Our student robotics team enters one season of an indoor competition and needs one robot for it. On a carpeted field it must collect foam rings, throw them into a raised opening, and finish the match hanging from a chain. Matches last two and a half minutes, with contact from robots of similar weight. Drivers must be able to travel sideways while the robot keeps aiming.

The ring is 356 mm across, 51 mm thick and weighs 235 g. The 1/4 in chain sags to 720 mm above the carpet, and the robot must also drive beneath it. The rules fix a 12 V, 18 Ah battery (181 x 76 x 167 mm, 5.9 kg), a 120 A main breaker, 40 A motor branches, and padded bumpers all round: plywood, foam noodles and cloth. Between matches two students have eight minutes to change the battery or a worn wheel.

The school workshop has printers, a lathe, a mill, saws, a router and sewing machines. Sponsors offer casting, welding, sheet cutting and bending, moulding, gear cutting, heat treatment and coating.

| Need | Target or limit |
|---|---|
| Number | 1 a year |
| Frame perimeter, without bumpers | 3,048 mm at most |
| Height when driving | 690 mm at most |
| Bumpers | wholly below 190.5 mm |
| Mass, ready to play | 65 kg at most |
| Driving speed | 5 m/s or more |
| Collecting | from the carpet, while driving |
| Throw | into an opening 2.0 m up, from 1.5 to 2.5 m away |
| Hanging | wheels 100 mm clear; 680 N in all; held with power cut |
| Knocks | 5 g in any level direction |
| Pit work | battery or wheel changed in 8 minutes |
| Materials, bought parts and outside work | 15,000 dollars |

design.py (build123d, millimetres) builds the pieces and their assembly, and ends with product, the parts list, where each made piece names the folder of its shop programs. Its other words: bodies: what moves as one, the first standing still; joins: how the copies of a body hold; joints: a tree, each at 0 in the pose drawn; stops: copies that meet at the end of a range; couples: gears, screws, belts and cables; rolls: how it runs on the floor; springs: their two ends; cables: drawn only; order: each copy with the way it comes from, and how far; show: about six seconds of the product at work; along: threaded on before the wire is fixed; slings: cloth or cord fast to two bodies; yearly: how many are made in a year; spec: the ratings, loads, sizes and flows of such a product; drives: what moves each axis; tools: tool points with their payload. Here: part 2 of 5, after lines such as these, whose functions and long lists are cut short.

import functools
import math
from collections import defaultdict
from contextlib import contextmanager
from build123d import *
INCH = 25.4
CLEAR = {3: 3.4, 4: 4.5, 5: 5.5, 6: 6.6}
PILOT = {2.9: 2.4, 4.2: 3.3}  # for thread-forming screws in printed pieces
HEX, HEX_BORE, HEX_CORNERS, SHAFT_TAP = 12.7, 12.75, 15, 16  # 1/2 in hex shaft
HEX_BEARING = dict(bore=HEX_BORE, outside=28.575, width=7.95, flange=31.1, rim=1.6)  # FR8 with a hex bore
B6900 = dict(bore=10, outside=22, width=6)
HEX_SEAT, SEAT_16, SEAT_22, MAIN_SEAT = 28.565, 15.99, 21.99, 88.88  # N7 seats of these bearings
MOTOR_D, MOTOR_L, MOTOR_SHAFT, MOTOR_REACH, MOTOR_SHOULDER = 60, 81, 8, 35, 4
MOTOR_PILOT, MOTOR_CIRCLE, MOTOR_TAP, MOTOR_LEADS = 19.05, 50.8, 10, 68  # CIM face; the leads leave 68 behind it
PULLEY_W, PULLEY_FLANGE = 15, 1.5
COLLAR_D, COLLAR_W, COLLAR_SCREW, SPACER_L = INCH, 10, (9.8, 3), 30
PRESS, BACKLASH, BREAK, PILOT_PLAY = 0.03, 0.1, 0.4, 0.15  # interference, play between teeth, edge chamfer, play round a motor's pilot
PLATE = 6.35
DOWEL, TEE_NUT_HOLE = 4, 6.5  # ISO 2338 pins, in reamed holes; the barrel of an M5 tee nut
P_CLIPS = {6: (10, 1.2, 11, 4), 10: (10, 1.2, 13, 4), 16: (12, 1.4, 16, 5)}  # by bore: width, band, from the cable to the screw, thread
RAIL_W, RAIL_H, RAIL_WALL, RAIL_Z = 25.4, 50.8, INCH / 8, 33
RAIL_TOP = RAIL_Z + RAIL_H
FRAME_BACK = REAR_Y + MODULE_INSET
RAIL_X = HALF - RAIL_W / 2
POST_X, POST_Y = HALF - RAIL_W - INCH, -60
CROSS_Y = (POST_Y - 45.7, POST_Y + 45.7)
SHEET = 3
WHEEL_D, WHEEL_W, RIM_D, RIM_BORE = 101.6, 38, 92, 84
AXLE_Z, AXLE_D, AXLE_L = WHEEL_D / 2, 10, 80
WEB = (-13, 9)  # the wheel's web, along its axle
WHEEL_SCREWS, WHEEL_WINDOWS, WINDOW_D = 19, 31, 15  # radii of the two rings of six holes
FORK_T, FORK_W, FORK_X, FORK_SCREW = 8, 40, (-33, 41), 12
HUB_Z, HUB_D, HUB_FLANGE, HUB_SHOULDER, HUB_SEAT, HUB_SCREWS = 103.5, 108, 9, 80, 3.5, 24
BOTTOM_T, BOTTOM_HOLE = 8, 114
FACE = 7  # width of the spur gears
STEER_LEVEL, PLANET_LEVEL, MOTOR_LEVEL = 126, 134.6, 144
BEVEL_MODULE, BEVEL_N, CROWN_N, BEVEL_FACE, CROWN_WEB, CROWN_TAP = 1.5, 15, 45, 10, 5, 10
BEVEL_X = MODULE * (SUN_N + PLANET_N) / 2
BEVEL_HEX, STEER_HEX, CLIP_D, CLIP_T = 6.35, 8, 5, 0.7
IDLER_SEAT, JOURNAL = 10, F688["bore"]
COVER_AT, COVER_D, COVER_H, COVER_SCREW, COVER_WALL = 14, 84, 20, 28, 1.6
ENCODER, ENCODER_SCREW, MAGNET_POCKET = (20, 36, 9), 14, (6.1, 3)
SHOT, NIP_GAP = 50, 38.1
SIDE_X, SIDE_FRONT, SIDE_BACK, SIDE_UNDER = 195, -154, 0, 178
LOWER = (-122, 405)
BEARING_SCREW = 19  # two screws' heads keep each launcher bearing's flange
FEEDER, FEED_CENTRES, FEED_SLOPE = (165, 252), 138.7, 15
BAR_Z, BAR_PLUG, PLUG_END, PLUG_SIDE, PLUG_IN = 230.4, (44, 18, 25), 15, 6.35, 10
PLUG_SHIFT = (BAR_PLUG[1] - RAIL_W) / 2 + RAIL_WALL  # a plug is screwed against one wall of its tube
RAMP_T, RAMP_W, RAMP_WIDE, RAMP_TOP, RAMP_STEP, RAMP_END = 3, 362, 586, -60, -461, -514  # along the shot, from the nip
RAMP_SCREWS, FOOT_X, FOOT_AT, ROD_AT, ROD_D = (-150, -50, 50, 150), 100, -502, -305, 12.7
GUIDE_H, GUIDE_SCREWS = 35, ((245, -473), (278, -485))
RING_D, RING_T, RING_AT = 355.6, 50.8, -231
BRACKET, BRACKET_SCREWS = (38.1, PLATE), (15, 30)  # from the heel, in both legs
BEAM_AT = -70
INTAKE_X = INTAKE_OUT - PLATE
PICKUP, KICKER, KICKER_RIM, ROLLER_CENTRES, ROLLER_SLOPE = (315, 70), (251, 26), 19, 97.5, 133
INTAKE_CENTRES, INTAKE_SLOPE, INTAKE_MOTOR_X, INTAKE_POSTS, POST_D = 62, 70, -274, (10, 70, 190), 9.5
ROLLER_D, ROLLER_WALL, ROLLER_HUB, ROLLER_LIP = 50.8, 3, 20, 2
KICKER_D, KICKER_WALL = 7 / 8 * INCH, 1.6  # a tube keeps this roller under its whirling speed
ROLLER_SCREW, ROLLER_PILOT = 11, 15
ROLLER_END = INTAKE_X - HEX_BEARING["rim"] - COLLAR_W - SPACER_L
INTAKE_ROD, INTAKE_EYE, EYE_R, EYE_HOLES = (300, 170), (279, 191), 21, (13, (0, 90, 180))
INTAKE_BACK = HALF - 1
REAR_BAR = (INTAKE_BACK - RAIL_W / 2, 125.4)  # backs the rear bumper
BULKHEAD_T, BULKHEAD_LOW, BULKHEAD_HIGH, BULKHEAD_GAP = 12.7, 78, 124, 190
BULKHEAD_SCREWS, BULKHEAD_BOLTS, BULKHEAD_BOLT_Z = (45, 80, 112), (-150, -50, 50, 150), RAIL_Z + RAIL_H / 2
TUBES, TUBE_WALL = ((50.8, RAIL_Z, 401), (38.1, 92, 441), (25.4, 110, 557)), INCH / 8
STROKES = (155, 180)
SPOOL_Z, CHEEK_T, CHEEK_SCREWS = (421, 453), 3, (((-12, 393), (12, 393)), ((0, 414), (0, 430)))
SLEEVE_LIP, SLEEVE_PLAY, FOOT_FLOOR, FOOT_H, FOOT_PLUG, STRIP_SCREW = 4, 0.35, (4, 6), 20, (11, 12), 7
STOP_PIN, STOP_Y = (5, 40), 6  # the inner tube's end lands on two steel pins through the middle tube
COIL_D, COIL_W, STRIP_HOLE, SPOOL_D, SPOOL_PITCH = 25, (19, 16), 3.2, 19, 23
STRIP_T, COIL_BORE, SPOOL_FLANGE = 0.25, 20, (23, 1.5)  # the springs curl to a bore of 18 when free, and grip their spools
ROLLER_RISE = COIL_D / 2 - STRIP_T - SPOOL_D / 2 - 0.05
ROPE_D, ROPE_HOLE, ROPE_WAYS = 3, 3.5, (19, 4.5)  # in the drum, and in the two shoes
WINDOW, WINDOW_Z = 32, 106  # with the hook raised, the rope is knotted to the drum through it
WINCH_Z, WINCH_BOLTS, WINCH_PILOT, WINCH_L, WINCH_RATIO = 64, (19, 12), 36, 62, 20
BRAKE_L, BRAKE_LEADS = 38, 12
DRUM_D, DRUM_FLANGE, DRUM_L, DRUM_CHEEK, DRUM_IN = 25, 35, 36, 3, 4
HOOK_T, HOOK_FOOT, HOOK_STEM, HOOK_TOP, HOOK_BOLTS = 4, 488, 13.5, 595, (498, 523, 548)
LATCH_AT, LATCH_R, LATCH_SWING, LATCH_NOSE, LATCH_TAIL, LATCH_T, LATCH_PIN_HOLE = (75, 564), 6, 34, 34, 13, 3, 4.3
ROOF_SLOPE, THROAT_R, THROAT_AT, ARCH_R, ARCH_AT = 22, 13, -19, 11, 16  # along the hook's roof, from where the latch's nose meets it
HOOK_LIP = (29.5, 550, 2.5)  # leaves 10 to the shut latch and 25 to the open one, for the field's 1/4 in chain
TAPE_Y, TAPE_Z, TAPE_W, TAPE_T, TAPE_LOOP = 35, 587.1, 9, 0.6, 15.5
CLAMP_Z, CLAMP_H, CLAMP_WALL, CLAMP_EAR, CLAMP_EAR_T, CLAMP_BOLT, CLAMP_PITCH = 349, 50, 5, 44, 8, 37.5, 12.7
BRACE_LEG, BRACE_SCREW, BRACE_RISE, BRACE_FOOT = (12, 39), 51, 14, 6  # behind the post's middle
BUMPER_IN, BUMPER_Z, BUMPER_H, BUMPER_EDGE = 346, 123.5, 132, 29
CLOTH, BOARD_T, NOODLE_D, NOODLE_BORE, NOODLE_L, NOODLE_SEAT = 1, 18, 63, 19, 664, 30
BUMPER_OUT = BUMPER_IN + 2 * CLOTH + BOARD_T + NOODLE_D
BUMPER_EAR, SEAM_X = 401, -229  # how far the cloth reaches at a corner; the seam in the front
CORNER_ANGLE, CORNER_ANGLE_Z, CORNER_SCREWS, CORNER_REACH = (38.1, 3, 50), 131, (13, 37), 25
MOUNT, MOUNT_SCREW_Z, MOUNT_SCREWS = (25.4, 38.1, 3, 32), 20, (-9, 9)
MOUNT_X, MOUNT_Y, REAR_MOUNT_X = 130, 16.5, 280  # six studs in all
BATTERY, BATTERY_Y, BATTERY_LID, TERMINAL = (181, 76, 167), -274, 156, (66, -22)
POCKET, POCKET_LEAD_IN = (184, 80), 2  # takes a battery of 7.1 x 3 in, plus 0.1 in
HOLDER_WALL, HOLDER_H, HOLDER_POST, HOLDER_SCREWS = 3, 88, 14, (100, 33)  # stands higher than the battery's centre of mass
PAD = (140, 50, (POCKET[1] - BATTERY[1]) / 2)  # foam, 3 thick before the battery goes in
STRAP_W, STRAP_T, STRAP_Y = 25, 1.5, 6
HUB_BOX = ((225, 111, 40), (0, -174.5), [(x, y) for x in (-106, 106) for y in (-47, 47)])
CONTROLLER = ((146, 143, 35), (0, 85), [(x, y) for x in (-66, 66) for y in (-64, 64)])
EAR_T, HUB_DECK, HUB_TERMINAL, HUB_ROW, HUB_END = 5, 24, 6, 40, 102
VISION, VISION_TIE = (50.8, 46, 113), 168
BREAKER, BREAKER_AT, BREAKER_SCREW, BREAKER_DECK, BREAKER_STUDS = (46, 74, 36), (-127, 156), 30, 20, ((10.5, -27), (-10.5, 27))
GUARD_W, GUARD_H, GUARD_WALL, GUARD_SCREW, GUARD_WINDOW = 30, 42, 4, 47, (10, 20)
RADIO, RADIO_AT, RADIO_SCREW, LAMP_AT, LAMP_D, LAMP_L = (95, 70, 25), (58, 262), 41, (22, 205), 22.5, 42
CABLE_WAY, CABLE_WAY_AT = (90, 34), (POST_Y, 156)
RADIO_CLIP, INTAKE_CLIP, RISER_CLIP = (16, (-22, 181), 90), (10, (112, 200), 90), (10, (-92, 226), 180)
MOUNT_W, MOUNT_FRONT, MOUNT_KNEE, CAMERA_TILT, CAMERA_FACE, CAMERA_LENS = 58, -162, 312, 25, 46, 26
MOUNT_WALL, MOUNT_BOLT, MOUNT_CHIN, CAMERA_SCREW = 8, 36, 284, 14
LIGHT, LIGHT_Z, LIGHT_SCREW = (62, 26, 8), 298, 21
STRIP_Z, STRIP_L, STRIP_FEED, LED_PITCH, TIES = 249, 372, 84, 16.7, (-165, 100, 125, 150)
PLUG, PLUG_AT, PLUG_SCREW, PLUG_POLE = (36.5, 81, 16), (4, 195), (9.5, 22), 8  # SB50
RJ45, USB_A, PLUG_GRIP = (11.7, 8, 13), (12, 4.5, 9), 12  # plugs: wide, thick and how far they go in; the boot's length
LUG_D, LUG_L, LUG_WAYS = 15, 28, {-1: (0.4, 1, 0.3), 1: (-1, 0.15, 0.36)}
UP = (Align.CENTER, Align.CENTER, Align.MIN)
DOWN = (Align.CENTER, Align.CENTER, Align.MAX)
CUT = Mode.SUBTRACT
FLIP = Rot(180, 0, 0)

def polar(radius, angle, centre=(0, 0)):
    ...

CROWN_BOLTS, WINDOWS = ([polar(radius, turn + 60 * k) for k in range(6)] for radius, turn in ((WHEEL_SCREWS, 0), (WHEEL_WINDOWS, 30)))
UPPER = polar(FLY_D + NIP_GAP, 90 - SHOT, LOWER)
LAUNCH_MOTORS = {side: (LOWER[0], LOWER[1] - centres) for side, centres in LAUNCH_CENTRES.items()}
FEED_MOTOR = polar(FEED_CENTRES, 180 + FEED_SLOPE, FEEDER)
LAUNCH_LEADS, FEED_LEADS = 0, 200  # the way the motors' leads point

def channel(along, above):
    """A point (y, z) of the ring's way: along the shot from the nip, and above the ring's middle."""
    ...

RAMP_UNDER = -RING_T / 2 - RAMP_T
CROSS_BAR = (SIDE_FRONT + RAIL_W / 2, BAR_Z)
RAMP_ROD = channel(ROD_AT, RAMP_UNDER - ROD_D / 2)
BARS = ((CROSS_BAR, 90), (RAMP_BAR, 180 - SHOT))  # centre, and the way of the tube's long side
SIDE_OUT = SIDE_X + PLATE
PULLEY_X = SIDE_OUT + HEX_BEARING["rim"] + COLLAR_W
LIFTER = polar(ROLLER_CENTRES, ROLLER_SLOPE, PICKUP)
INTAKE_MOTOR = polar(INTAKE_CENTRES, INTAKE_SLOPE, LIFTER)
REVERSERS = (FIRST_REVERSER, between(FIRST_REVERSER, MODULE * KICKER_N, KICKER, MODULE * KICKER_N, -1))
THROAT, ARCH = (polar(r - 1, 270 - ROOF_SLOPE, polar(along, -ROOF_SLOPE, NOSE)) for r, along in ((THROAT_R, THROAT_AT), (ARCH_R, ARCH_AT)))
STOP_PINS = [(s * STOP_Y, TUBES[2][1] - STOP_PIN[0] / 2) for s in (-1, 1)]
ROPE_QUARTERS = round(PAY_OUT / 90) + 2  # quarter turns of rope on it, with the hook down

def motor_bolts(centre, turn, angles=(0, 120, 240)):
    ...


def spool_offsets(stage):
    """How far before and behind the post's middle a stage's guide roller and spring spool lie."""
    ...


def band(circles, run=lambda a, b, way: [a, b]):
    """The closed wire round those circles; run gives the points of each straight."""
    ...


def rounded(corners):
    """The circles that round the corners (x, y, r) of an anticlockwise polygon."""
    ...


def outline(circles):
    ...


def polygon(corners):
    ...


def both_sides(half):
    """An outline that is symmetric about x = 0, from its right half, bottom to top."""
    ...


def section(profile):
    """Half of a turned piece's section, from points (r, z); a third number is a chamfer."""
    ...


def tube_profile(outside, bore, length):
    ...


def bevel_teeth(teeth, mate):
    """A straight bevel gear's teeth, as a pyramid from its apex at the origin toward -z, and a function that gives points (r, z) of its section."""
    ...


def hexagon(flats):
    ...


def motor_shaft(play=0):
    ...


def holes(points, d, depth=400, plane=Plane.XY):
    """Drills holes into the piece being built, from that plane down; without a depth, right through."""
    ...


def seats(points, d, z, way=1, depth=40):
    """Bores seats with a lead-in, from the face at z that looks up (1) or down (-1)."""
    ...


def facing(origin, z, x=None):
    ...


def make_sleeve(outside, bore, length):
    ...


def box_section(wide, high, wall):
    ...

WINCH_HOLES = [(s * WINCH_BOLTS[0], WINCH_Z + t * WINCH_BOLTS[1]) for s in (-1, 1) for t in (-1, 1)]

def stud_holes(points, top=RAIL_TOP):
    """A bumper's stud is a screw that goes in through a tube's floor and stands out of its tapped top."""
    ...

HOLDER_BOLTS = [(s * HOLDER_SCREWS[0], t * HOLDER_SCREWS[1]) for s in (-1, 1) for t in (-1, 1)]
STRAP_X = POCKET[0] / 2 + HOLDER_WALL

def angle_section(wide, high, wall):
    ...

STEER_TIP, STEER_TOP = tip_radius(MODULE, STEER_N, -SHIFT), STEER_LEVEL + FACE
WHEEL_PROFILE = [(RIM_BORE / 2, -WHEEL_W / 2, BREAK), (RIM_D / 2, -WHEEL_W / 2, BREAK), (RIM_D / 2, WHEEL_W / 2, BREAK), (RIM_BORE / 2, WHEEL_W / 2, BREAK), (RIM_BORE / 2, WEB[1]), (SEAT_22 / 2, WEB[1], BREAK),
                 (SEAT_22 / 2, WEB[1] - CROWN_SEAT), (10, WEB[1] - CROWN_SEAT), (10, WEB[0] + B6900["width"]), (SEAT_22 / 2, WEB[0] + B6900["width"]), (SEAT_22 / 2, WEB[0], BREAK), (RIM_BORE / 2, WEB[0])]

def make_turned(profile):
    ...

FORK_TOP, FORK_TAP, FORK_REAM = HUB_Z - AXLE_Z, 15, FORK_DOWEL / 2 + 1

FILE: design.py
def make_fork(stock=0):
    """About the axle; its blank has stock on the top edge, which is milled."""
    top = FORK_TOP + stock
    edge = facing((0, top, FORK_T / 2), (0, 1, 0), (1, 0, 0))
    with BuildPart() as fork:
        extrude(outline([(0, 0, 12), (FORK_W / 2 - 8, FORK_TOP - 16, 8), (FORK_W / 2, top, 0), (-FORK_W / 2, top, 0), (8 - FORK_W / 2, FORK_TOP - 16, 8)]), FORK_T)
        holes([(0, 0)], AXLE_D)
        holes([(-FORK_SCREW, 0), (FORK_SCREW, 0)], 5, FORK_TAP, edge)
        holes([(0, 0)], DOWEL, FORK_REAM, edge)
    return fork.part


def make_wheel():
    with BuildPart() as wheel:
        revolve(section(WHEEL_PROFILE), Axis.Z)
        holes(CROWN_BOLTS, 4, CROWN_TAP, Plane.XY.offset(WEB[1]))
        holes(WINDOWS, WINDOW_D)
    return wheel.part


def make_tread():
    r, w = WHEEL_D / 2, WHEEL_W / 2
    grooves = [p for z in (-12, -4, 4, 12) for p in ((r, z - 0.8), (r - 1.5, z - 0.8), (r - 1.5, z + 0.8), (r, z + 0.8))]
    return make_turned([(RIM_D / 2 + 0.03, -w), (r, -w, 1), *grooves, (r, w, 1), (RIM_D / 2 + 0.03, w)])


def make_crown_gear():
    """Its apex is the origin."""
    teeth, spot = bevel_teeth(CROWN_N, BEVEL_N)
    back, bore = WEB[1] - BEVEL_X, B6900["outside"] / 2 + 0.01
    toe, heel = spot(BEVEL_FACE, -2), spot(0, -2.2)
    with BuildPart() as gear:
        revolve(section([toe, heel, spot(0, 2), spot(BEVEL_FACE, 2)]), Axis.Z)
        add(teeth, mode=Mode.INTERSECT)
        revolve(section([(bore, back), (heel[0], back), spot(0, -1.95), spot(BEVEL_FACE, -1.45), (toe[0] - 0.3, back + CROWN_WEB), (bore, back + CROWN_WEB)]), Axis.Z)
        holes(CROWN_BOLTS, CLEAR[4])
    return gear.part


def make_bevel_pinion():
    """Its apex is the origin; the shaft points to -z."""
    teeth, spot = bevel_teeth(BEVEL_N, CROWN_N)
    shoulder, hexed, clip = (AXLE_Z - z for z in (HUB_Z, STEER_TOP, PLANET_LEVEL + FACE))
    toe, heel = spot(BEVEL_FACE, -2), spot(0, -2.5)
    with BuildPart() as pinion:
        revolve(section([(0, toe[1]), (0, heel[1]), heel, spot(0, 2), spot(BEVEL_FACE, 2), toe]), Axis.Z)
        add(teeth, mode=Mode.INTERSECT)
        revolve(section([(0, heel[1] + 1), (0, clip - 1.7), (3, clip - 1.7, 0.3), (3, clip - CLIP_T - 0.05), (CLIP_D / 2, clip - CLIP_T - 0.05), (CLIP_D / 2, hexed),
                         (JOURNAL / 2, hexed), (JOURNAL / 2, shoulder), (5.5, shoulder), (5.5, heel[1] + 1)]), Axis.Z)
        extrude(Pos(0, 0, clip) * hexagon(BEVEL_HEX), hexed - clip)
    return pinion.part


def make_encoder():
    with BuildPart() as encoder:
        Box(ENCODER[0], ENCODER[1], 4, align=UP)
        Box(ENCODER[0], ENCODER[0], ENCODER[2], align=UP)
        holes([(0, -ENCODER_SCREW), (0, ENCODER_SCREW)], CLEAR[3])
    return encoder.part


def make_module_cover():
    r, w = COVER_D / 2, COVER_WALL
    with BuildPart() as cover:
        with BuildSketch(Plane.XZ):
            with BuildLine():
                Polyline((r - 10, COVER_H), (0, COVER_H), (0, COVER_H - w), (r - 10.7, COVER_H - w))
                RadiusArc((r - 10.7, COVER_H - w), (r - w, 0), 34 - w)
                Line((r - w, 0), (r, 0))
                RadiusArc((r, 0), (r - 10, COVER_H), -34)
            make_face()
        revolve(axis=Axis.Z)
        with Locations((0, -COVER_SCREW), (0, COVER_SCREW)):
            Cylinder(4.5, COVER_H - w / 2, align=UP)
        holes([(0, -COVER_SCREW), (0, COVER_SCREW)], CLEAR[4])
        with Locations((r, 0)):  # way out for the encoder's leads
            Box(16, 18, 18, mode=CUT)
    return cover.part


# ---- Launcher: plates are drawn in (y, z)
BRACE_BOLTS = [(POST_Y + BRACE_SCREW, CLAMP_Z + s * BRACE_RISE) for s in (-1, 1)]
BRACKET_BOLTS = [(y, RAIL_TOP + z) for y in CROSS_Y for z in BRACKET_SCREWS]
BAR_BOLTS = [polar(s * PLUG_END, way, polar(PLUG_SHIFT, way - 90, centre)) for centre, way in BARS for s in (-1, 1)]
BEARING_BOLTS = [polar(BEARING_SCREW, a, centre) for centre in (LOWER, UPPER) for a in (0, 180)]
BREAKER_BOLTS = [(BREAKER_AT[0] + s * 15, BREAKER_AT[1] + s * BREAKER_SCREW) for s in (-1, 1)]
GUARD_BOLTS = [(SIDE_FRONT + GUARD_W / 2, BREAKER_AT[1] + s * GUARD_SCREW) for s in (-1, 1)]
RADIO_BOLTS = [(RADIO_AT[0] + s * RADIO_SCREW, RADIO_AT[1]) for s in (-1, 1)]
HANGER_BOLTS, PLUG_BOLTS = ([(s * PLUG_SCREW[0], t * PLUG_SCREW[1]) for s in (-1, 1)] for t in (1, -1))
BEAM = channel(BEAM_AT, 0)
BEAM_BOLT = channel(BEAM_AT - 12, 0)


def make_launcher_plate(side):
    foot = rounded([(SIDE_FRONT, LOWER[1], 0), (SIDE_FRONT, RAIL_TOP, 4), (POST_Y - 31, RAIL_TOP, 2), (POST_Y - 14, WINCH_Z + 35, 12), (POST_Y + 14, WINCH_Z + 35, 12), (POST_Y + 31, RAIL_TOP, 2),
                    (SIDE_BACK, RAIL_TOP, 4), (SIDE_BACK, SIDE_UNDER, 12), (RAMP_ROD[0] + 20, SIDE_UNDER, 0)])[1:-1]
    with BuildPart() as plate:
        extrude(outline([*foot, (RAMP_ROD[0] + 6, SIDE_UNDER + 16, 16), (*FEEDER, 24), (*UPPER, 30), (*LOWER, LOWER[0] - SIDE_FRONT)]), PLATE)
        seats([LOWER, UPPER, FEEDER], HEX_SEAT, PLATE * (side > 0), side)
        holes([LAUNCH_MOTORS[side]] + [FEED_MOTOR] * (side > 0), MOTOR_PILOT + PILOT_PLAY)
        holes(motor_bolts(LAUNCH_MOTORS[side], LAUNCH_LEADS) + motor_bolts(FEED_MOTOR, FEED_LEADS) * (side > 0) + BAR_BOLTS + BRACKET_BOLTS + [RAMP_ROD], CLEAR[5])
        holes(BRACE_BOLTS + BEARING_BOLTS, 5)
        holes(BREAKER_BOLTS + GUARD_BOLTS if side > 0 else RADIO_BOLTS, 4)
        for bore, centre, way in [RISER_CLIP] + [RADIO_CLIP, INTAKE_CLIP] * (side < 0):
            *_, reach, thread = P_CLIPS[bore]
            holes([polar(reach, way, centre)], thread)
        holes([BEAM_BOLT], 3)
        if side < 0:
            holes([LAMP_AT], LAMP_D)
        with BuildSketch():
            with Locations(CABLE_WAY_AT):
                SlotOverall(*CABLE_WAY, rotation=90)
        extrude(amount=PLATE, mode=CUT)
    return plate.part


def make_bar(kind):
    """A tube between two side plates, along x; its long side is z, and it faces -y."""
    half = INTAKE_X if kind == "rear" else SIDE_X
    with BuildPart() as bar:
        extrude(Plane.YZ * box_section(RAIL_W, RAIL_H, RAIL_WALL), half, both=True)
        face = Plane.XZ.offset(RAIL_W / 2)
        holes([(s * (half - PLUG_IN), t * PLUG_SIDE) for s in (-1, 1) for t in (-1, 1)], CLEAR[5], RAIL_WALL, face)
        if kind == "cross":
            holes([(PLUG_AT[0] + x, PLUG_AT[1] + z - BAR_Z) for x, z in HANGER_BOLTS], 3, RAIL_WALL, face)
            holes([(s * MOUNT_BOLT, 0) for s in (-1, 1)], 3, RAIL_WALL, Plane.XY.offset(RAIL_H / 2))
        if kind == "rear":
            stud_holes([(s * REAR_MOUNT_X, RAIL_X - REAR_BAR[0]) for s in (-1, 1)], RAIL_H / 2)
        if kind == "ramp":
            holes([(x, 0) for x in RAMP_SCREWS], 3, RAIL_WALL, Plane.XZ.offset(RAIL_WALL - RAIL_W / 2))
    return bar.part


def make_bar_plug():
    with BuildPart() as plug:
        Box(*BAR_PLUG, align=DOWN)
        holes([(-PLUG_END, 0), (PLUG_END, 0)], 5)
        holes([(s * PLUG_SIDE, -PLUG_IN) for s in (-1, 1)], 5, plane=Plane.XZ)
    return plug.part


def shaft_profile(length):
    return [(0, 0), (HEX_CORNERS / 2, 0, 1.6), (HEX_CORNERS / 2, length, 1.6), (0, length)]


def make_shaft(length, tapped=True):
    with BuildPart() as shaft:
        extrude(hexagon(HEX), length)
        revolve(section(shaft_profile(length)), Axis.Z, mode=Mode.INTERSECT)
        if tapped:
            holes([(0, 0)], 6, SHAFT_TAP, Plane.XY.offset(length))
            holes([(0, 0)], 6, SHAFT_TAP, facing((0, 0, 0), (0, 0, -1)))
    return shaft.part


def make_rod(length):
    with BuildPart() as rod:
        Cylinder(ROD_D / 2, length, align=UP)
        holes([(0, 0)], 5, 14, Plane.XY.offset(length))
        holes([(0, 0)], 5, 14, facing((0, 0, 0), (0, 0, -1)))
    return rod.part


HEX_SPACER, SHORT_HEX_SPACER = tube_profile(19, 15, SPACER_L), tube_profile(19, 15, PULLEY_W)
SHAFT_SHORT = 0.2  # so that the end screws draw the stack tight
LOWER_SHAFT_L = 2 * (PULLEY_X + PULLEY_W) - SHAFT_SHORT
UPPER_SHAFT_L = PULLEY_X + PULLEY_W + SIDE_OUT + HEX_BEARING["rim"] - SHAFT_SHORT
RAMP_HOLES = [(x, -RAMP_TOP + RAIL_H / 2) for x in RAMP_SCREWS] + [(s * FOOT_X, -FOOT_AT) for s in (-1, 1)]


def make_ramp():
    """Its y runs down the slope from the nip."""
    narrow, wide = RAMP_W / 2, RAMP_WIDE / 2
    with BuildPart() as ramp:
        extrude(polygon(both_sides([(narrow, -RAMP_TOP, 5), (narrow, -RAMP_STEP, 5), (wide, -RAMP_STEP, 5), (wide, -RAMP_END, 5)])), RAMP_T)
        holes(RAMP_HOLES, CLEAR[3])
        holes([(s * x, -y) for s in (-1, 1) for x, y in GUIDE_SCREWS], CLEAR[4])
    return ramp.part


def make_ring_guide():
    """A 45 degree wedge, in the ramp's coordinates; turned over, it fits the other side."""
    throat = RAMP_W / 2 - 4
    with BuildPart() as guide:
        extrude(polygon([(throat, -RAMP_STEP, 1), (RAMP_WIDE / 2, -RAMP_STEP, 3), (RAMP_WIDE / 2, -RAMP_END, 3), (throat + RAMP_STEP - RAMP_END, -RAMP_END, 10)]), GUIDE_H)
        holes([(x, -y) for x, y in GUIDE_SCREWS], PILOT[4.2])
    return guide.part


def make_ramp_foot():
    back = FRAME_BACK + BULKHEAD_T
    top, low = channel(RAMP_STEP, RAMP_UNDER), channel(RAMP_END + 6, RAMP_UNDER)
    with BuildPart() as foot:
        extrude(polygon([(back, RAIL_Z), (low[0], RAIL_Z), low, top, (back, top[1])]), 12, both=True)
        bolt = facing((back + 8, BULKHEAD_BOLT_Z, 0), (-1, 0, 0))
        holes([(0, 0)], CLEAR[5], plane=bolt)
        holes([(0, 0)], 10.5, 50, bolt)
        holes([(0, 0)], PILOT[2.9], 12, facing((*channel(FOOT_AT, RAMP_UNDER), 0), (*polar(1, 90 - SHOT), 0)))
    return foot.part


def make_ring():
    with BuildPart() as ring:
        Torus((RING_D - RING_T) / 2, RING_T / 2)
    return ring.part


# ---- Intake
INTAKE_BOLTS = [(FRAME_BACK + BULKHEAD_T / 2, z) for z in BULKHEAD_SCREWS]
REAR_BOLTS = [(REAR_BAR[0] + PLUG_SHIFT, REAR_BAR[1] + s * PLUG_END) for s in (-1, 1)]


def make_intake_plate(side):
    """The left one carries the motor, the right one an eye; screws beside the bumper's corner angles are sunk."""
    front, under, (eye_y, eye_z) = FRAME_BACK + 0.5, RAIL_Z - BOTTOM_T - 0.5, INTAKE_EYE
    crest = [(*INTAKE_MOTOR, 36)] if side < 0 else [(eye_y + EYE_R + 9, eye_z - 1, -8), (*INTAKE_EYE, EYE_R), (eye_y - EYE_R - 9, eye_z - 1, -8), (238, 160, 20)]
    sunk = REAR_BOLTS + motor_bolts(INTAKE_MOTOR, 0, INTAKE_POSTS) * (side < 0)
    with BuildPart() as plate:
        extrude(outline([(100, under - 2, 2), (*KICKER, KICKER_RIM), (276, 20, 10), (*PICKUP, INTAKE_BACK - PICKUP[0]), (INTAKE_BACK - 20, 160, 20), *crest,
                         (front + 8, BULKHEAD_HIGH, 8), (front - 0.4, under + 0.4, -0.4)]), PLATE)
        seats([PICKUP, KICKER, LIFTER], HEX_SEAT, PLATE * (side < 0), -side)
        holes([INTAKE_ROD, *INTAKE_BOLTS] + [polar(EYE_HOLES[0], a, INTAKE_EYE) for a in EYE_HOLES[1]] * (side > 0), CLEAR[5])
        with Locations(*[Pos(*p, PLATE) if side > 0 else Pos(p) * FLIP for p in sunk]):
            CounterSinkHole(CLEAR[5] / 2, 5.6, counter_sink_angle=90)
        if side < 0:
            holes(REVERSERS, 6)
    return plate.part


def make_bulkhead():
    """Drawn in (x, z); its face z = 0 looks to the rear."""
    with BuildPart() as bulkhead:
        extrude(polygon(both_sides([(INTAKE_X, RAIL_Z), (INTAKE_X, BULKHEAD_HIGH), (BULKHEAD_GAP, BULKHEAD_HIGH, 5), (BULKHEAD_GAP, BULKHEAD_LOW, 5)])), BULKHEAD_T)
        holes([(x, BULKHEAD_BOLT_Z) for x in (*BULKHEAD_BOLTS, -FOOT_X, FOOT_X)], 5)
        for s in (-1, 1):
            holes([(z, 0) for z in BULKHEAD_SCREWS], 5, 14, facing((s * INTAKE_X, 0, BULKHEAD_T / 2), (s, 0, 0), (0, 1, 0)))
    return bulkhead.part


ROLLER_L, ROLLER_BORE = 2 * (ROLLER_END - ROLLER_LIP), ROLLER_D - 2 * ROLLER_WALL
MOTOR_STANDOFF = tube_profile(POST_D, 5.2, INTAKE_X + INTAKE_MOTOR_X)
ROLLER_PLUG_R, SLEEVE_L = ROLLER_BORE / 2 - 0.25, 2 * (ROLLER_END - ROLLER_HUB)
ROLLER_HOLES = [ROLLER_L / 2 + s * (ROLLER_END - ROLLER_SCREW) for s in (-1, 1)]
ROLLER_SCREWS = [facing((s * ROLLER_D / 2, 0, ROLLER_SCREW), (s, 0, 0)) for s in (-1, 1)]
ROLLER_HUB_PROFILE, KICKER_HUB_PROFILE = ([(HEX_BORE / 2, 0, 0.3), (lip, 0, 0.3), (lip, ROLLER_LIP), (plug, ROLLER_LIP), (plug, ROLLER_HUB, 1), (HEX_BORE / 2, ROLLER_HUB, 0.3)]
                                          for lip, plug in ((ROLLER_D / 2, ROLLER_PLUG_R), (KICKER_D / 2, KICKER_D / 2 - KICKER_WALL - 0.12)))


def make_hex_bored(profile):
    with BuildPart() as piece:
        revolve(section(profile), Axis.Z)
        extrude(hexagon(HEX_BORE), max(p[1] for p in profile), mode=CUT)
    return piece.part


def make_roller_hub():
    with BuildPart() as hub:
        add(make_hex_bored(ROLLER_HUB_PROFILE))
        for plane in ROLLER_SCREWS:
            holes([(0, 0)], PILOT[2.9], ROLLER_PILOT, plane)
    return hub.part


def make_roller_tube():
    with BuildPart() as tube:
        add(make_sleeve(ROLLER_D, ROLLER_BORE, ROLLER_L))
        holes([(0, z) for z in ROLLER_HOLES], CLEAR[3], plane=Plane.YZ)
    return tube.part


# ---- Climber: about the post's middle, at the height above the floor, with +x outboard
def wall_holes(points, d, inner, outer, way):
    """Holes (across, z) in the two walls of a square tube that face that way."""
    for s in (-1, 1):
        for across, z in points:
            centre = (s * outer, across, z) if way == "x" else (across, s * outer, z)
            holes([(0, 0)], d, outer - inner, facing(centre, (s, 0, 0) if way == "x" else (0, s, 0)))


def make_climber_tube(k):
    wide, foot, top = TUBES[k]
    inner, outer = wide / 2 - TUBE_WALL, wide / 2
    with BuildPart() as tube:
        extrude(Pos(0, 0, foot) * box_section(wide, wide, TUBE_WALL), top - foot)
        if k < 2:
            wall_holes(CHEEK_SCREWS[k], 3, inner, outer, "x")
        if k > 0:
            wall_holes([(0, foot + STRIP_SCREW)], 3, inner, outer, "y")
        if k == 0:
            holes(WINCH_HOLES, CLEAR[5], plane=Plane.YZ)
            holes([(0, WINCH_Z)], WINCH_PILOT, TUBE_WALL, Plane.YZ.offset(-inner))
            holes([(0, WINDOW_Z)], WINDOW, TUBE_WALL, Plane.XZ.offset(-inner))
        if k == 1:
            holes(STOP_PINS, STOP_PIN[0], plane=Plane.YZ)
        if k == 2:
            holes([(0, z) for z in HOOK_BOLTS], CLEAR[5], plane=Plane.YZ)
    return tube.part


def make_guide_sleeve(stage):
    """Lines a tube's mouth; the foot of the next tube stops against its lower end."""
    (wide, _, top), (slider, foot, _) = TUBES[stage], TUBES[stage + 1]
    body, bore = wide - 2 * TUBE_WALL - 0.4, slider + 2 * SLEEVE_PLAY
    with BuildPart() as sleeve:
        with Locations((0, 0, top)):
            Box(wide - 0.4, wide - 0.4, SLEEVE_LIP, align=UP)
            Box(body, body, top - foot - FOOT_H - STROKES[stage], align=DOWN)
            Box(bore, bore, 400, mode=CUT)
            Box(COIL_W[stage] + 1, bore + 2, 400, mode=CUT)
        wall_holes(CHEEK_SCREWS[stage], CLEAR[3], bore / 2, body / 2, "x")
    return sleeve.part


def make_tube_foot(stage):
    """A shoe on the lower end of a sliding tube, with windows for the springs' strips. The stop pins hold the lower one, and pass the upper one's floor."""
    wide, foot, _ = TUBES[stage + 1]
    body, plug = TUBES[stage][0] - 2 * TUBE_WALL - 2 * SLEEVE_PLAY, wide - 2 * TUBE_WALL - 0.4
    with BuildPart() as shoe:
        with Locations((0, 0, foot)):
            Box(body, body, FOOT_H, align=UP)
            Box(wide + 0.4, wide + 0.4, FOOT_H, align=UP, mode=CUT)
            Box(COIL_W[stage] + 1, body, FOOT_H, align=UP, mode=CUT)
            Box(body, body, FOOT_FLOOR[stage], align=DOWN)
            Box(plug, plug, FOOT_PLUG[stage], align=UP)
        wall_holes([(0, foot + STRIP_SCREW)], STRIP_HOLE, plug / 2 - 5.2, plug / 2, "y")
        holes([(0, 0)], ROPE_WAYS[stage])
        if stage == 0:
            holes(STOP_PINS, STOP_PIN[0] + 0.2, plane=Plane.YZ)
        else:
            half = STOP_PIN[0] / 2 + 0.2
            for y, z in STOP_PINS:  # their roofs are pointed, print without support, and lie close over the pins
                ridge = z - foot + half * math.sqrt(2)
                extrude(Plane.YZ * Pos(y, foot) * polygon(both_sides([(half, -FOOT_FLOOR[stage]), (half, ridge - half), (0, ridge)])), body, both=True, mode=CUT)
    return shoe.part


def make_cheek(stage):
    """Drawn in (y, z)."""
    (roller, spool), z, (wide, _, top) = spool_offsets(stage), SPOOL_Z[stage], TUBES[stage]
    if stage == 0:
        half = [(wide / 2 - 5, top - 11, 5), (wide / 2 + 8, top + 2, -6), (spool, z, 8), (roller, z + ROLLER_RISE, 8), (0, top + 15, -7)]
    else:
        half = [(wide / 2 - 5, TUBES[0][2] + SLEEVE_LIP + 3, 3), (wide / 2 + 6, top - 10, -8), (spool, z, 8), (roller, z + ROLLER_RISE, 8), (0, top + 8, -6)]
    with BuildPart() as cheek:
        extrude(outline(both_sides(half)), CHEEK_T)
        holes([(s * y, h) for s in (-1, 1) for y, h in ((spool, z), (roller, z + ROLLER_RISE))], CLEAR[5])
        holes(CHEEK_SCREWS[stage], CLEAR[3])
    return cheek.part


def roller_profile(stage):
    return tube_profile(SPOOL_D, 5.2, TUBES[stage][0] - 0.4)


def spool_profile(stage):
    """Half a spool; its spigot carries half of the coil, and its flange keeps that in line."""
    long, spigot, (flange, thick) = TUBES[stage][0] / 2 - 0.2, COIL_BORE / 2 - 0.05, SPOOL_FLANGE
    shoulder = long - COIL_W[stage] / 2
    return [(2.6, 0, 0.3), (SPOOL_D / 2, 0, 0.3), (SPOOL_D / 2, shoulder - thick), (flange / 2, shoulder - thick), (flange / 2, shoulder), (spigot, shoulder),
            (spigot, long, 0.3), (2.6, long, 0.3)]


def make_spring_coil(stage):
    """A constant-force spring's coil, and its strip as far as it lies on the guide roller at -x."""
    r, bend = COIL_D / 2, COIL_D / 2 - ROLLER_RISE
    with BuildPart() as coil:
        with BuildSketch():
            with Locations((-SPOOL_PITCH, ROLLER_RISE)):
                Circle(bend)
                Circle(bend - STRIP_T, mode=CUT)
                Rectangle(bend, bend, align=(Align.MAX, Align.MIN), mode=Mode.INTERSECT)
            with Locations((0, r)):
                Rectangle(SPOOL_PITCH, STRIP_T, align=(Align.MAX, Align.MAX))
            Circle(r)
            Circle(COIL_BORE / 2, mode=CUT)
        extrude(amount=COIL_W[stage] / 2, both=True)
    return coil.part


def make_spring_strip(stage):
    """The drawn-out strip, from its screw at the origin up to the guide roller."""
    with BuildPart() as strip:
        with Locations((0, 0, 1 - STRIP_SCREW)):
            Box(COIL_W[stage], STRIP_T, SPOOL_Z[stage] + ROLLER_RISE - TUBES[stage + 1][1] - 1, align=UP)
        holes([(0, 0)], STRIP_HOLE, plane=Plane.XZ)
    return strip.part


def make_hook():
    """Drawn in (y, z). The flat under each tip and the roof stop the latch; the roof leads the chain into the throat, clear of the nose."""
    y, z = LATCH_AT
    half = [(HOOK_STEM - 5, HOOK_FOOT + 5, 5), (HOOK_STEM + 20, HOOK_LIP[1] - 36, -20), HOOK_LIP, (*THROAT, -THROAT_R), (*ARCH, -ARCH_R),
            (y, z, LATCH_R), (y + 10, z - LATCH_R + 2.5, 2.5), (44, HOOK_TOP - 26, 26), (18, HOOK_TOP + 39, -40), (0, HOOK_TOP - 20, 20)]
    with BuildPart() as hook:
        extrude(outline(both_sides(half)), HOOK_T)
        holes([(0, h) for h in HOOK_BOLTS], CLEAR[5])
        holes([(-y, z), (y, z)], LATCH_PIN_HOLE)
    return hook.part


def make_latch():
    """About its pin, along z; the nose points to -x."""
    wide = TUBES[2][0]
    with BuildPart() as latch:
        extrude(polygon([(-LATCH_NOSE, -LATCH_R - LATCH_T, 1), (LATCH_TAIL, -LATCH_R - LATCH_T, 1), (LATCH_TAIL, -LATCH_R, 0), (-LATCH_NOSE, -LATCH_R, 1)]), wide / 2 + HOOK_T, both=True)
        extrude(outline([(-8, -LATCH_R - 1, 1), (8, -LATCH_R - 1, 1), (0, 0, LATCH_R - 1)]), wide / 2 - 0.3, both=True)
        holes([(0, 0)], LATCH_PIN_HOLE)
    return latch.part


def make_strap():
    """Tied round the rear arm of each inner hook plate."""
    plate = POST_X - (TUBES[2][0] + HOOK_T) / 2
    with BuildPart() as strap:
        Box(2 * plate - HOOK_T, TAPE_T, TAPE_W)
        with Locations((-plate, 0), (plate, 0)):
            Box(HOOK_T + 2 * TAPE_T, TAPE_W, TAPE_LOOP + 2 * TAPE_T)
            Box(HOOK_T, TAPE_W, TAPE_LOOP, mode=CUT)
    return strap.part

def clamp_section():
    """Half a collar with its ears, on +x of the split."""
    inner, outer, gap = INCH, INCH + CLAMP_WALL, 0.5
    half = [(gap, -CLAMP_EAR, 1), (gap + CLAMP_EAR_T, -CLAMP_EAR, 1), (gap + CLAMP_EAR_T, -outer, 1), (outer, -outer, 3)]
    return polygon(half + [(x, -y, r) for x, y, r in half[::-1]] + [(gap, inner), (inner, inner), (inner, -inner), (gap, -inner)])


CLAMP_BOLTS = [(s * CLAMP_BOLT, (k - 1.5) * CLAMP_PITCH) for s in (-1, 1) for k in range(4)]


def make_post_collar():
    with BuildPart() as collar:
        extrude(clamp_section(), CLAMP_H / 2, both=True)
        holes(CLAMP_BOLTS, CLEAR[4], plane=Plane.YZ)
    return collar.part


def make_post_brace():
    """The collar's other half, with a leg to the launcher's plate."""
    reach, wall = POST_X - SIDE_OUT, INCH + CLAMP_WALL
    with BuildPart() as brace:
        extrude(clamp_section(), CLAMP_H / 2, both=True)
        extrude(polygon([(wall - 3, -5), (wall + 22, BRACE_LEG[0], 10), (reach, BRACE_LEG[0], 1), (reach, BRACE_SCREW + 7, 1), (reach - BRACE_FOOT, BRACE_SCREW + 7, 2),
                         (reach - BRACE_FOOT, BRACE_LEG[1], 4), (wall + 14, wall, 10), (wall - 3, wall)]), CLAMP_H / 2, both=True)
        with Locations((reach, BAR_BOLTS[2][0] - POST_Y)):  # room for a screw's head
            Box(7, 11, CLAMP_H, mode=CUT)
        holes(CLAMP_BOLTS, CLEAR[4], CLAMP_EAR_T + 1, Plane.YZ.offset(CLAMP_EAR_T + 0.5))
        holes([(BRACE_SCREW, s * BRACE_RISE) for s in (-1, 1)], CLEAR[5], plane=Plane.YZ)
    return brace.part


DRUM_PROFILE = tube_profile(DRUM_FLANGE, HEX_BORE, DRUM_L)
WINCH_TAPS = [(y, z - WINCH_Z) for y, z in WINCH_HOLES]


def make_drum():
    with BuildPart() as drum:
        revolve(section(DRUM_PROFILE), Axis.Z)
        revolve(section([(DRUM_D / 2, DRUM_CHEEK), (DRUM_FLANGE, DRUM_CHEEK), (DRUM_FLANGE, DRUM_L - DRUM_CHEEK), (DRUM_D / 2, DRUM_L - DRUM_CHEEK)]), Axis.Z, mode=CUT)
        extrude(hexagon(HEX_BORE), DRUM_L, mode=CUT)
        holes([(0, 0)], ROPE_HOLE, DRUM_CHEEK, facing((*polar(DRUM_D / 2 + 1.9, -90 * ROPE_QUARTERS), DRUM_L), (0, 0, 1)))  # the rope's end is knotted outside this flange
    return drum.part


def make_gearbox():
    """Its output face lies on z = 0."""
    with BuildPart() as gearbox:
        revolve(section([(0, -WINCH_L), (MOTOR_D / 2, -WINCH_L, 0.5), (MOTOR_D / 2, 5 - WINCH_L, 0.5), (20, 5 - WINCH_L), (20, 0), (WINCH_PILOT / 2 - 0.1, 0), (WINCH_PILOT / 2 - 0.1, 1.5, 0.4), (0, 1.5)]), Axis.Z)
        Box(2 * INCH, 40, 14, align=DOWN)
        holes([(0, 0)], MOTOR_PILOT + 0.05)
        holes(WINCH_TAPS, 5, 14)
        holes(motor_bolts((0, 0), 90, (0, 180)), CLEAR[5])
    return gearbox.part


def make_brake():
    """Goes between motor and gearbox, with a CIM face at each end; z = 0 is the motor's face. Springs close it, and its coil opens it."""
    r = MOTOR_D / 2
    with BuildPart() as brake:
        revolve(section([(MOTOR_PILOT / 2 + 0.025, 0), (r, 0, 0.5), (r, BRAKE_L, 0.5), (MOTOR_PILOT / 2, BRAKE_L), (MOTOR_PILOT / 2, BRAKE_L + 3, 0.4), (5.05, BRAKE_L + 3),
                         (5.05, BRAKE_L - 1.5), (MOTOR_PILOT / 2 + 0.025, BRAKE_L - 1.5)]), Axis.Z)
        with Locations((r, 0, BRAKE_LEADS)):
            Box(4, 10, 8)
        holes(motor_bolts((0, 0), 0, (0, 180)), CLEAR[5])
    return brake.part


def make_brake_hub():
    """Takes the motor's shaft, and repeats it for the gearbox."""
    with BuildPart() as hub:
        extrude(Pos(0, 0, BRAKE_L) * motor_shaft(), MOTOR_REACH - 0.1)
        with Locations((0, 0, MOTOR_SHOULDER)):
            Cylinder(MOTOR_PILOT / 2 - 0.02, BRAKE_L - MOTOR_SHOULDER - 1.6, align=UP)
            Cylinder(5, BRAKE_L, align=UP)
        extrude(motor_shaft(0.02), MOTOR_REACH, mode=CUT)
    return hub.part


def make_gearbox_input():
    """z = 0 is the brake's face."""
    with BuildPart() as sun:
        with Locations((0, 0, MOTOR_SHOULDER)):
            Cylinder(MOTOR_PILOT / 2 - 0.02, MOTOR_REACH - MOTOR_SHOULDER + 1, align=UP)
        extrude(motor_shaft(0.02), MOTOR_REACH, mode=CUT)
    return sun.part


def make_gearbox_output():
    with BuildPart() as shaft:
        with Locations((0, 0, DRUM_IN)):
            Cylinder(MOTOR_PILOT / 2 - 0.02, WINCH_L + DRUM_IN - MOTOR_REACH - 1.1, align=DOWN)
        extrude(hexagon(HEX), DRUM_IN + DRUM_L - SHAFT_SHORT)
        holes([(0, 0)], 6, 16, Plane.XY.offset(DRUM_IN + DRUM_L))
    return shaft.part


# ---- Bumpers: the front one, about the middle of its height
@functools.cache
def bumper_body(inset):
    """The cloth's outer (0) or inner (CLOTH) shape: round edges, drawn out to an upright ear at each corner."""
    edge, straight, sections = BUMPER_EDGE - inset, BUMPER_H / 2 - BUMPER_EDGE, []
    for angle in range(0, 91, 15):
        out, up = polar(edge, angle)
        half, ear = BUMPER_OUT - BUMPER_EDGE + out, BUMPER_EAR - 0.7 * inset * math.cos(math.radians(angle)) - 3 * (angle / 90) ** 2
        corner = (half - ear) / (1 - math.sqrt(0.5))
        sections.append(Pos(0, 0, straight + up) * band([(x * (half - corner), y * (half - corner), corner) for x, y in ((1, -1), (1, 1), (-1, 1), (-1, -1))]))
    crown = Solid.make_loft(sections)
    return Solid.extrude(Face(sections[0]), (0, 0, -2 * straight)).fuse(crown, crown.mirror(Plane.XY))


COVERS = {"front": (SEAM_X, BUMPER_OUT), "corner": (-BUMPER_OUT, SEAM_X), "long": (-BUMPER_IN, BUMPER_OUT), "plain": (-BUMPER_IN, BUMPER_IN)}


def make_bumper_cloth(kind):
    left, right = COVERS[kind]
    with BuildPart() as cloth:
        with Locations((left, -BUMPER_IN)):
            Box(right - left + (right > BUMPER_IN), 100, 200, align=(Align.MIN, Align.MAX, Align.CENTER))
        add(bumper_body(0), mode=Mode.INTERSECT)
        add(bumper_body(CLOTH), mode=CUT)
    return cloth.part


BOARD_L, BOARD_H = 2 * (BUMPER_IN + CLOTH), BUMPER_H - 2 * CLOTH
CORNER_PLANES = (facing((CORNER_REACH, CORNER_ANGLE[1], 0), (0, 1, 0), (0, 0, 1)), facing((CORNER_ANGLE[1], CORNER_REACH, 0), (1, 0, 0), (0, 0, 1)))
CORNER_HOLES = [(s * (BUMPER_IN - CORNER_REACH), CORNER_ANGLE_Z + z - BUMPER_Z) for s in (-1, 1) for z in CORNER_SCREWS]
REAR_BAR_TOP = REAR_BAR[1] + RAIL_H / 2
BOARD_MOUNTS = {"front": [(s * MOUNT_X, RAIL_TOP) for s in (-1, 1)], "side": [(MOUNT_Y, RAIL_TOP)], "rear": [(s * REAR_MOUNT_X, REAR_BAR_TOP) for s in (-1, 1)]}


def tee_nut_holes(kind):
    return [(x + beside, z + MOUNT_SCREW_Z - BUMPER_Z) for x, z in BOARD_MOUNTS[kind] for beside in MOUNT_SCREWS]


def make_bumper_board(kind):
    with BuildPart() as board:
        Box(BOARD_L, BOARD_H, BOARD_T, align=UP)
        holes(CORNER_HOLES, 2.6)
        holes(tee_nut_holes(kind), TEE_NUT_HOLE)
    return board.part


def make_noodle(length, seat, ways):
    """Squeezed flat where it is taped to the boards."""
    with BuildPart() as noodle:
        Cylinder(NOODLE_D / 2, length, align=UP)
        Cylinder(NOODLE_BORE / 2, length, align=UP, mode=CUT)
        with Locations(*[Rot(0, 0, way) * Pos(seat, 0) for way in ways]):
            Box(NOODLE_D, NOODLE_D, length, align=(Align.MIN, Align.CENTER, Align.MIN), mode=CUT)
    return noodle.part


def make_bumper_lining(kind):
    with BuildPart() as lining:
        Box(2 * BUMPER_IN, BOARD_H, CLOTH, align=UP)
        holes(tee_nut_holes(kind), TEE_NUT_HOLE)
    return lining.part


def countersunk(plane, points):
    """Holes for 4 mm wood screws."""
    with Locations(plane):
        with Locations(*points):
            CounterSinkHole(CLEAR[4] / 2, 4, 4, 90)


def make_corner_angle():
    leg, wall, high = CORNER_ANGLE
    with BuildPart() as angle:
        extrude(angle_section(leg, leg, wall), high)
        for plane in CORNER_PLANES:
            countersunk(plane, [(z, 0) for z in CORNER_SCREWS])
    return angle.part


def make_bumper_mount():
    """The stud's hole is wide, for the boards' tolerance."""
    wide, high, wall, long = MOUNT
    with BuildPart() as mount:
        extrude(angle_section(wide, high, wall), long / 2, both=True)
        holes([(BUMPER_IN - RAIL_X, 0)], CLEAR[6], plane=Plane.XZ)
        holes([(MOUNT_SCREW_Z, z) for z in MOUNT_SCREWS], CLEAR[5], plane=Plane.YZ)
    return mount.part


def make_staple():
    with BuildPart() as staple:
        extrude(polygon([(-6.4, -8), (-5.75, -8), (-5.75, 0), (5.75, 0), (5.75, -8), (6.4, -8), (6.4, 0.65), (-6.4, 0.65)]), 0.48, both=True)
    return staple.part


# ---- Electrics
def case(size, screws, corner=3):
    """A bought box with its screws sunk to feet EAR_T thick."""
    with BuildPart() as box:
        with BuildSketch():
            RectangleRounded(size[0], size[1], corner)
        extrude(amount=size[2])
        chamfer(box.edges().group_by(Axis.Z)[-1], 1)
        holes(screws, CLEAR[4])
        with Locations(*[(x, y, EAR_T) for x, y in screws]):
            Box(15, 15, size[2], align=UP, mode=CUT)
    return box.part


def socket(plane, plug):
    """Cuts a socket into the box being built, with a window for the plug's catch."""
    wide, thick, deep = plug
    with Locations(plane):
        Box(wide + 0.1, thick + 0.1, deep, align=DOWN, mode=CUT)
        with Locations((0, thick / 2, -deep / 2)):
            Box(wide / 2 + 0.4, 1.6, 3.2, mode=CUT)


def make_plug(wide, thick, deep):
    with BuildPart() as plug:
        Box(wide, thick, deep, align=DOWN)
        Box(wide + 2, thick + 2, PLUG_GRIP, align=UP)
        chamfer(plug.edges().group_by(Axis.Z)[-1], 1)
        extrude(Plane.YZ * polygon([(thick / 2, -deep / 2 - 1.5), (thick / 2 + 0.5, 1.5 - deep / 2), (thick / 2, 1.5 - deep / 2)]), wide / 4, both=True)
    return plug.part


CONTROLLER_PORT = facing((0, -56, CONTROLLER[0][2]), (0, 0, 1), (1, 0, 0))
RADIO_PORTS = [facing((x, -RADIO[1] / 2, RADIO[2] / 2), (0, -1, 0), (1, 0, 0)) for x in (-4, -22)]
VISION_PORTS = [facing((x, -11, VISION[2]), (0, 0, 1), (1, 0, 0)) for x in (-12, 10)]  # Ethernet, USB
HUB_CHANNELS = [(x * 18, s) for s in (-1, 1) for x in (-4.5, -3.5, -2.5, -1.5, -0.5, 0.5, 1.5, 2.5, 3.5, 4.5)]


def make_power_hub():
    """Twenty channels, each with a lever terminal and a plug-in breaker."""
    size, _, screws = HUB_BOX
    with BuildPart() as hub:
        add(case((*size[:2], HUB_DECK), screws))
        with Locations(*[(x, s * 12, HUB_DECK) for x, s in HUB_CHANNELS]):
            Box(7, 19, size[2] - HUB_DECK, align=UP)
        with Locations(*[(x, s * HUB_ROW, HUB_DECK) for x, s in HUB_CHANNELS]):
            Box(16, 22, HUB_TERMINAL, align=UP)
        with Locations((-HUB_END, 0, HUB_DECK), (HUB_END, 0, HUB_DECK)):  # fused outlets and CAN; battery input
            Box(16, 56, HUB_TERMINAL, align=UP)
    return hub.part


def make_controller():
    size, _, screws = CONTROLLER
    with BuildPart() as controller:
        add(case(size, screws, 8))
        with Locations((0, 0, size[2])):
            with Locations((-60, 0), (60, 0)):  # pin headers
                Box(10, 90, 14, mode=CUT)
            Box(12, 52, 16, mode=CUT)  # expansion port
            with Locations((24, -56), (-24, -56)):  # USB
                Box(16, 13, 20, mode=CUT)
        socket(CONTROLLER_PORT, RJ45)
    return controller.part


def make_small_box(size, screws):
    with BuildPart() as box:
        add(case(size, screws))
    return box.part


def make_radio():
    with BuildPart() as radio:
        add(case(RADIO, [(-RADIO_SCREW, 0), (RADIO_SCREW, 0)]))
        for port in RADIO_PORTS:
            socket(port, RJ45)
    return radio.part


def make_vision_computer():
    with BuildPart() as box:
        Box(*VISION, align=UP)
        chamfer(box.edges(), 1.5)
        with Locations((0, 0, VISION[2] - 12)):  # the lid's seam
            Box(VISION[0] + 1, VISION[1] + 1, 1.2, mode=CUT)
            Box(VISION[0] - 2, VISION[1] - 2, 1.2)
        with Locations(*[(0, -VISION[1] / 2, z) for z in range(20, 70, 8)]):  # vents
            Box(32, 3, 3, mode=CUT)
        socket(VISION_PORTS[0], RJ45)
        socket(VISION_PORTS[1], USB_A)
    return box.part


def make_battery():
    long, wide, high = BATTERY
    with BuildPart() as battery:
        Box(long - 2, wide - 2, BATTERY_LID, align=UP)
        Box(long, wide, BATTERY_LID - 16, align=UP)
        with Locations((0, 0, BATTERY_LID)):
            Box(long, wide, 9, align=DOWN)
            Box(84, wide - 8, high - BATTERY_LID, align=UP)
            with Locations((-19, 4 - wide / 2, 2), (19, 4 - wide / 2, 2)):
                Box(32, 16, 6, align=UP, mode=CUT)
            with Locations(*[(s * TERMINAL[0], TERMINAL[1]) for s in (-1, 1)]):  # terminals, with their bolts and lugs
                Box(14, 5, 12, align=UP)
                with Locations((0, 0, 6.5)):
                    Cylinder(4.5, 16, rotation=(90, 0, 0))
        for side, way in LUG_WAYS.items():  # taped sleeves
            with Locations(facing((side * TERMINAL[0], TERMINAL[1], BATTERY_LID + 12), way)):
                Cylinder(LUG_D / 2, LUG_L, align=UP)
                Sphere(LUG_D / 2 - 0.2)
                Cylinder(6, LUG_L, align=UP, mode=CUT)
    return battery.part


def make_battery_holder():
    """Four bolts run through its corner posts from the pan, and keep the layers in compression."""
    with BuildPart() as holder:
        with BuildSketch():
            RectangleRounded(POCKET[0] + 2 * HOLDER_WALL, POCKET[1] + 2 * HOLDER_WALL, HOLDER_WALL)
            with Locations(*[(0, s * HOLDER_SCREWS[1]) for s in (-1, 1)]):
                SlotCenterToCenter(2 * HOLDER_SCREWS[0], HOLDER_POST)
            Rectangle(*POCKET, mode=CUT)
        extrude(amount=HOLDER_H)
        chamfer(holder.faces().sort_by(Axis.Z)[-1].inner_wires()[0].edges(), POCKET_LEAD_IN)
        holes(HOLDER_BOLTS, CLEAR[5])
    return holder.part


def make_battery_pad():
    with BuildPart() as pad:
        Box(*PAD, align=UP)
    return pad.part


def make_battery_strap():
    """Drawn in (x, z), round the battery and through the pan."""
    low, shoulder, top = RAIL_Z - SHEET, RAIL_Z + BATTERY_LID, RAIL_Z + BATTERY[2]
    corners = both_sides([(STRAP_X, low), (STRAP_X, RAIL_Z + HOLDER_H), (BATTERY[0] / 2, shoulder), (42, top)])
    with BuildPart() as strap:
        extrude(Face(band([(*c, STRAP_T) for c in corners]), [band([(*c, 0) for c in corners])]), STRAP_W / 2, both=True)
    return strap.part


def make_battery_plug():
    """The lower housing is screwed down and the battery's pulls out of it; the pair is drawn as one."""
    with BuildPart() as plug:
        Box(*PLUG, align=UP)
        chamfer(plug.edges().group_by(Axis.Z)[-1], 2)
        with Locations((0, 0, PLUG[2])):
            Box(PLUG[0], 1, 4, mode=CUT)
        holes(HANGER_BOLTS + PLUG_BOLTS, CLEAR[3])
    return plug.part


def make_plug_hanger():
    """Hangs the robot's half of the battery plug under the cross bar."""
    with BuildPart() as hanger:
        with BuildSketch():
            RectangleRounded(PLUG[0], 2 * PLUG_SCREW[1] + 18, 3)
        extrude(amount=SHEET)
        holes(PLUG_BOLTS, 3)
        with Locations(*[(*p, SHEET) for p in HANGER_BOLTS]):
            CounterSinkHole(CLEAR[3] / 2, 3.36, counter_sink_angle=90)
    return hanger.part


def make_edge_trim():
    """Lines the cable way in a launcher plate."""
    long, wide = CABLE_WAY
    with BuildPart() as trim:
        for z, high, more in ((-1, 1, 4), (0, PLATE, 0), (PLATE, 1, 4)):
            with BuildSketch(Plane.XY.offset(z)):
                SlotOverall(long + more, wide + more, rotation=90)
                SlotOverall(long - 2, wide - 2, rotation=90, mode=CUT)
            extrude(amount=high)
    return trim.part


def make_breaker():
    screws = [(y - BREAKER_AT[0], z - BREAKER_AT[1]) for y, z in BREAKER_BOLTS]
    with BuildPart() as breaker:
        add(case((*BREAKER[:2], BREAKER_DECK), screws))
        Box(BREAKER[0] - 2, 36, BREAKER[2], align=UP)
        with Locations(*[(*p, BREAKER_DECK) for p in BREAKER_STUDS]):
            Cylinder(5, 10, align=UP)
        with Locations((10, 0, BREAKER[2])):  # trip button
            Cylinder(4, 5, align=UP)
    return breaker.part


def make_breaker_guard():
    """A hood over the front half of the breaker, so that nothing trips it by a knock."""
    wide = BREAKER[1] + 1
    with BuildPart() as guard:
        Box(GUARD_W, wide + 2 * GUARD_WALL, GUARD_H, align=UP)
        chamfer(guard.edges().filter_by(Axis.X).group_by(Axis.Z)[-1], 3)
        Box(GUARD_W, 2 * GUARD_SCREW + 10, GUARD_WALL, align=UP)
        with Locations((GUARD_WALL - 0.5, 0)):
            Box(GUARD_W, wide, BREAKER[2] + 1, align=UP, mode=CUT)
        holes([(0, -GUARD_SCREW), (0, GUARD_SCREW)], CLEAR[4])
        holes([(0, GUARD_WINDOW[1])], GUARD_WINDOW[0])
    return guard.part


def make_lamp():
    """A 22 mm panel lamp; the panel's face lies on z = 0."""
    return make_turned([(0, -LAMP_L), (11, -LAMP_L, 1), (11, 0), (15, 0), (15, 6), (13.5, 6), (13.5, 22, 5), (0, 22)])


CAMERA_PLANE = facing((*polar(CAMERA_LENS, 90 - CAMERA_TILT, (MOUNT_FRONT, MOUNT_KNEE)), 0), (*polar(1, 180 - CAMERA_TILT), 0), (0, 0, 1))
BAR_TOP = BAR_Z + RAIL_H / 2


def make_camera_mount():
    """Drawn in (y, z); open at the back."""
    back, crest = SIDE_FRONT + RAIL_W, polar(CAMERA_FACE, 90 - CAMERA_TILT, (MOUNT_FRONT, MOUNT_KNEE))
    knee = (MOUNT_FRONT + MOUNT_WALL, MOUNT_KNEE - MOUNT_WALL * math.tan(math.radians(CAMERA_TILT / 2)))
    with BuildPart() as mount:
        extrude(polygon([(SIDE_FRONT, BAR_TOP), (back, BAR_TOP), (back, MOUNT_KNEE - 4), (*polar(22, -CAMERA_TILT, crest), 2), (*crest, 3), (MOUNT_FRONT, MOUNT_KNEE, 3),
                         (MOUNT_FRONT, MOUNT_CHIN, 1), (SIDE_FRONT, MOUNT_CHIN - SIDE_FRONT + MOUNT_FRONT)]), MOUNT_W / 2, both=True)
        inside = polar(CAMERA_FACE + 10, 90 - CAMERA_TILT, knee)
        extrude(polygon([(knee[0], MOUNT_CHIN + 6), (back + 20, MOUNT_CHIN - 12), (back + 20, inside[1]), inside, knee]), MOUNT_W / 2 - 4, both=True, mode=CUT)
        with Locations((CROSS_BAR[0], BAR_TOP + EAR_T / 2)):
            Box(RAIL_W, EAR_T, 2 * MOUNT_BOLT + 12)
        holes([(0, 0)], 15, MOUNT_WALL + 1, CAMERA_PLANE)
        holes([(s * CAMERA_SCREW, 0) for s in (-1, 1)], PILOT[2.9], MOUNT_WALL, CAMERA_PLANE)
        holes([(s * LIGHT_SCREW, 0) for s in (-1, 1)], PILOT[2.9], MOUNT_WALL, facing((MOUNT_FRONT, LIGHT_Z, 0), (-1, 0, 0), (0, 0, 1)))
        holes([(s * MOUNT_BOLT, 0) for s in (-1, 1)], CLEAR[3], EAR_T, facing((CROSS_BAR[0], BAR_TOP + EAR_T, 0), (0, 1, 0), (0, 0, 1)))
    return mount.part


def make_camera():
    """Its face lies on z = 0, behind the mount's wall."""
    with BuildPart() as camera:
        Box(38, 34, 8, align=DOWN)
        revolve(section([(0, 0), (7, 0), (7, MOUNT_WALL + 4, 0.5), (5, MOUNT_WALL + 4), (4, MOUNT_WALL + 2), (0, MOUNT_WALL + 3)]), Axis.Z)
        holes([(s * CAMERA_SCREW, 0) for s in (-1, 1)], 3)
    return camera.part


def make_light():
    with BuildPart() as light:
        Box(*LIGHT, align=UP)
        chamfer(light.edges().group_by(Axis.Z)[-1], 1)
        with Locations((0, 0, LIGHT[2])):
            with GridLocations(9, 11, 4, 2):
                Box(5, 5, 1.5, align=UP)
        holes([(s * LIGHT_SCREW, 0) for s in (-1, 1)], 3)
    return light.part


def make_led_strip():
    with BuildPart() as strip:
        Box(STRIP_L, 10, 1, align=UP)
        with GridLocations(LED_PITCH, 0, int(STRIP_L / LED_PITCH), 1):
            Box(5, 5, 2.5, align=UP)
    return strip.part


def make_cable_tie(wide, high, bulge=()):
    """Drawn tight round a rectangle and what lies on its -x side."""
    corners = [(-wide / 2, -high / 2), (wide / 2, -high / 2), (wide / 2, high / 2), (-wide / 2, high / 2), *bulge]
    with BuildPart() as tie:
        extrude(Face(band([(*c, 1) for c in corners]), [band([(*c, 0) for c in corners])]), 1.8, both=True)
        with Locations((wide / 2 + 2.5, 0)):
            Box(4, 6, 6)
    return tie.part


def make_beam_sensor():
    with BuildPart() as sensor:
        with Locations((-6, 0)):
            Box(24, 10, 6, align=UP)
        Cylinder(3, 9, align=UP)
        holes([(-12, 0)], CLEAR[3])
    return sensor.part


# ---- Where each copy goes, on which body, and in which order
PLACES, BODIES, ORDER = defaultdict(list), defaultdict(list, frame=[]), [[]]
JOINS, JOINTS, COUPLES, DRIVES, STOPS, SPRINGS, WHEELS, TOOLS = [], [], [], [], [], [], [], []
MOTORS, BRAKES = {}, {}  # their places, by the joint that they work on
CLIPS = {}  # where cables are held
X, Y, Z = Vector(1, 0, 0), Vector(0, 1, 0), Vector(0, 0, 1)
SIDES = {"left": -1, "right": 1}


def xyz(v):
    return [round(c, 3) + 0.0 for c in v]


def point(place, *p):
    return xyz((place * Pos(*p)).position)


def pointing(place, v=Z):
    return (place * Pos(v)).position - place.position


def at(origin, z, x=None):
    return facing(origin, z, x).location


def across(x, yz, way=1, turn=0):
    """A place whose z lies along the robot's x, or against it."""
    return at((x, *yz), (way, 0, 0), (0, *polar(1, turn)))
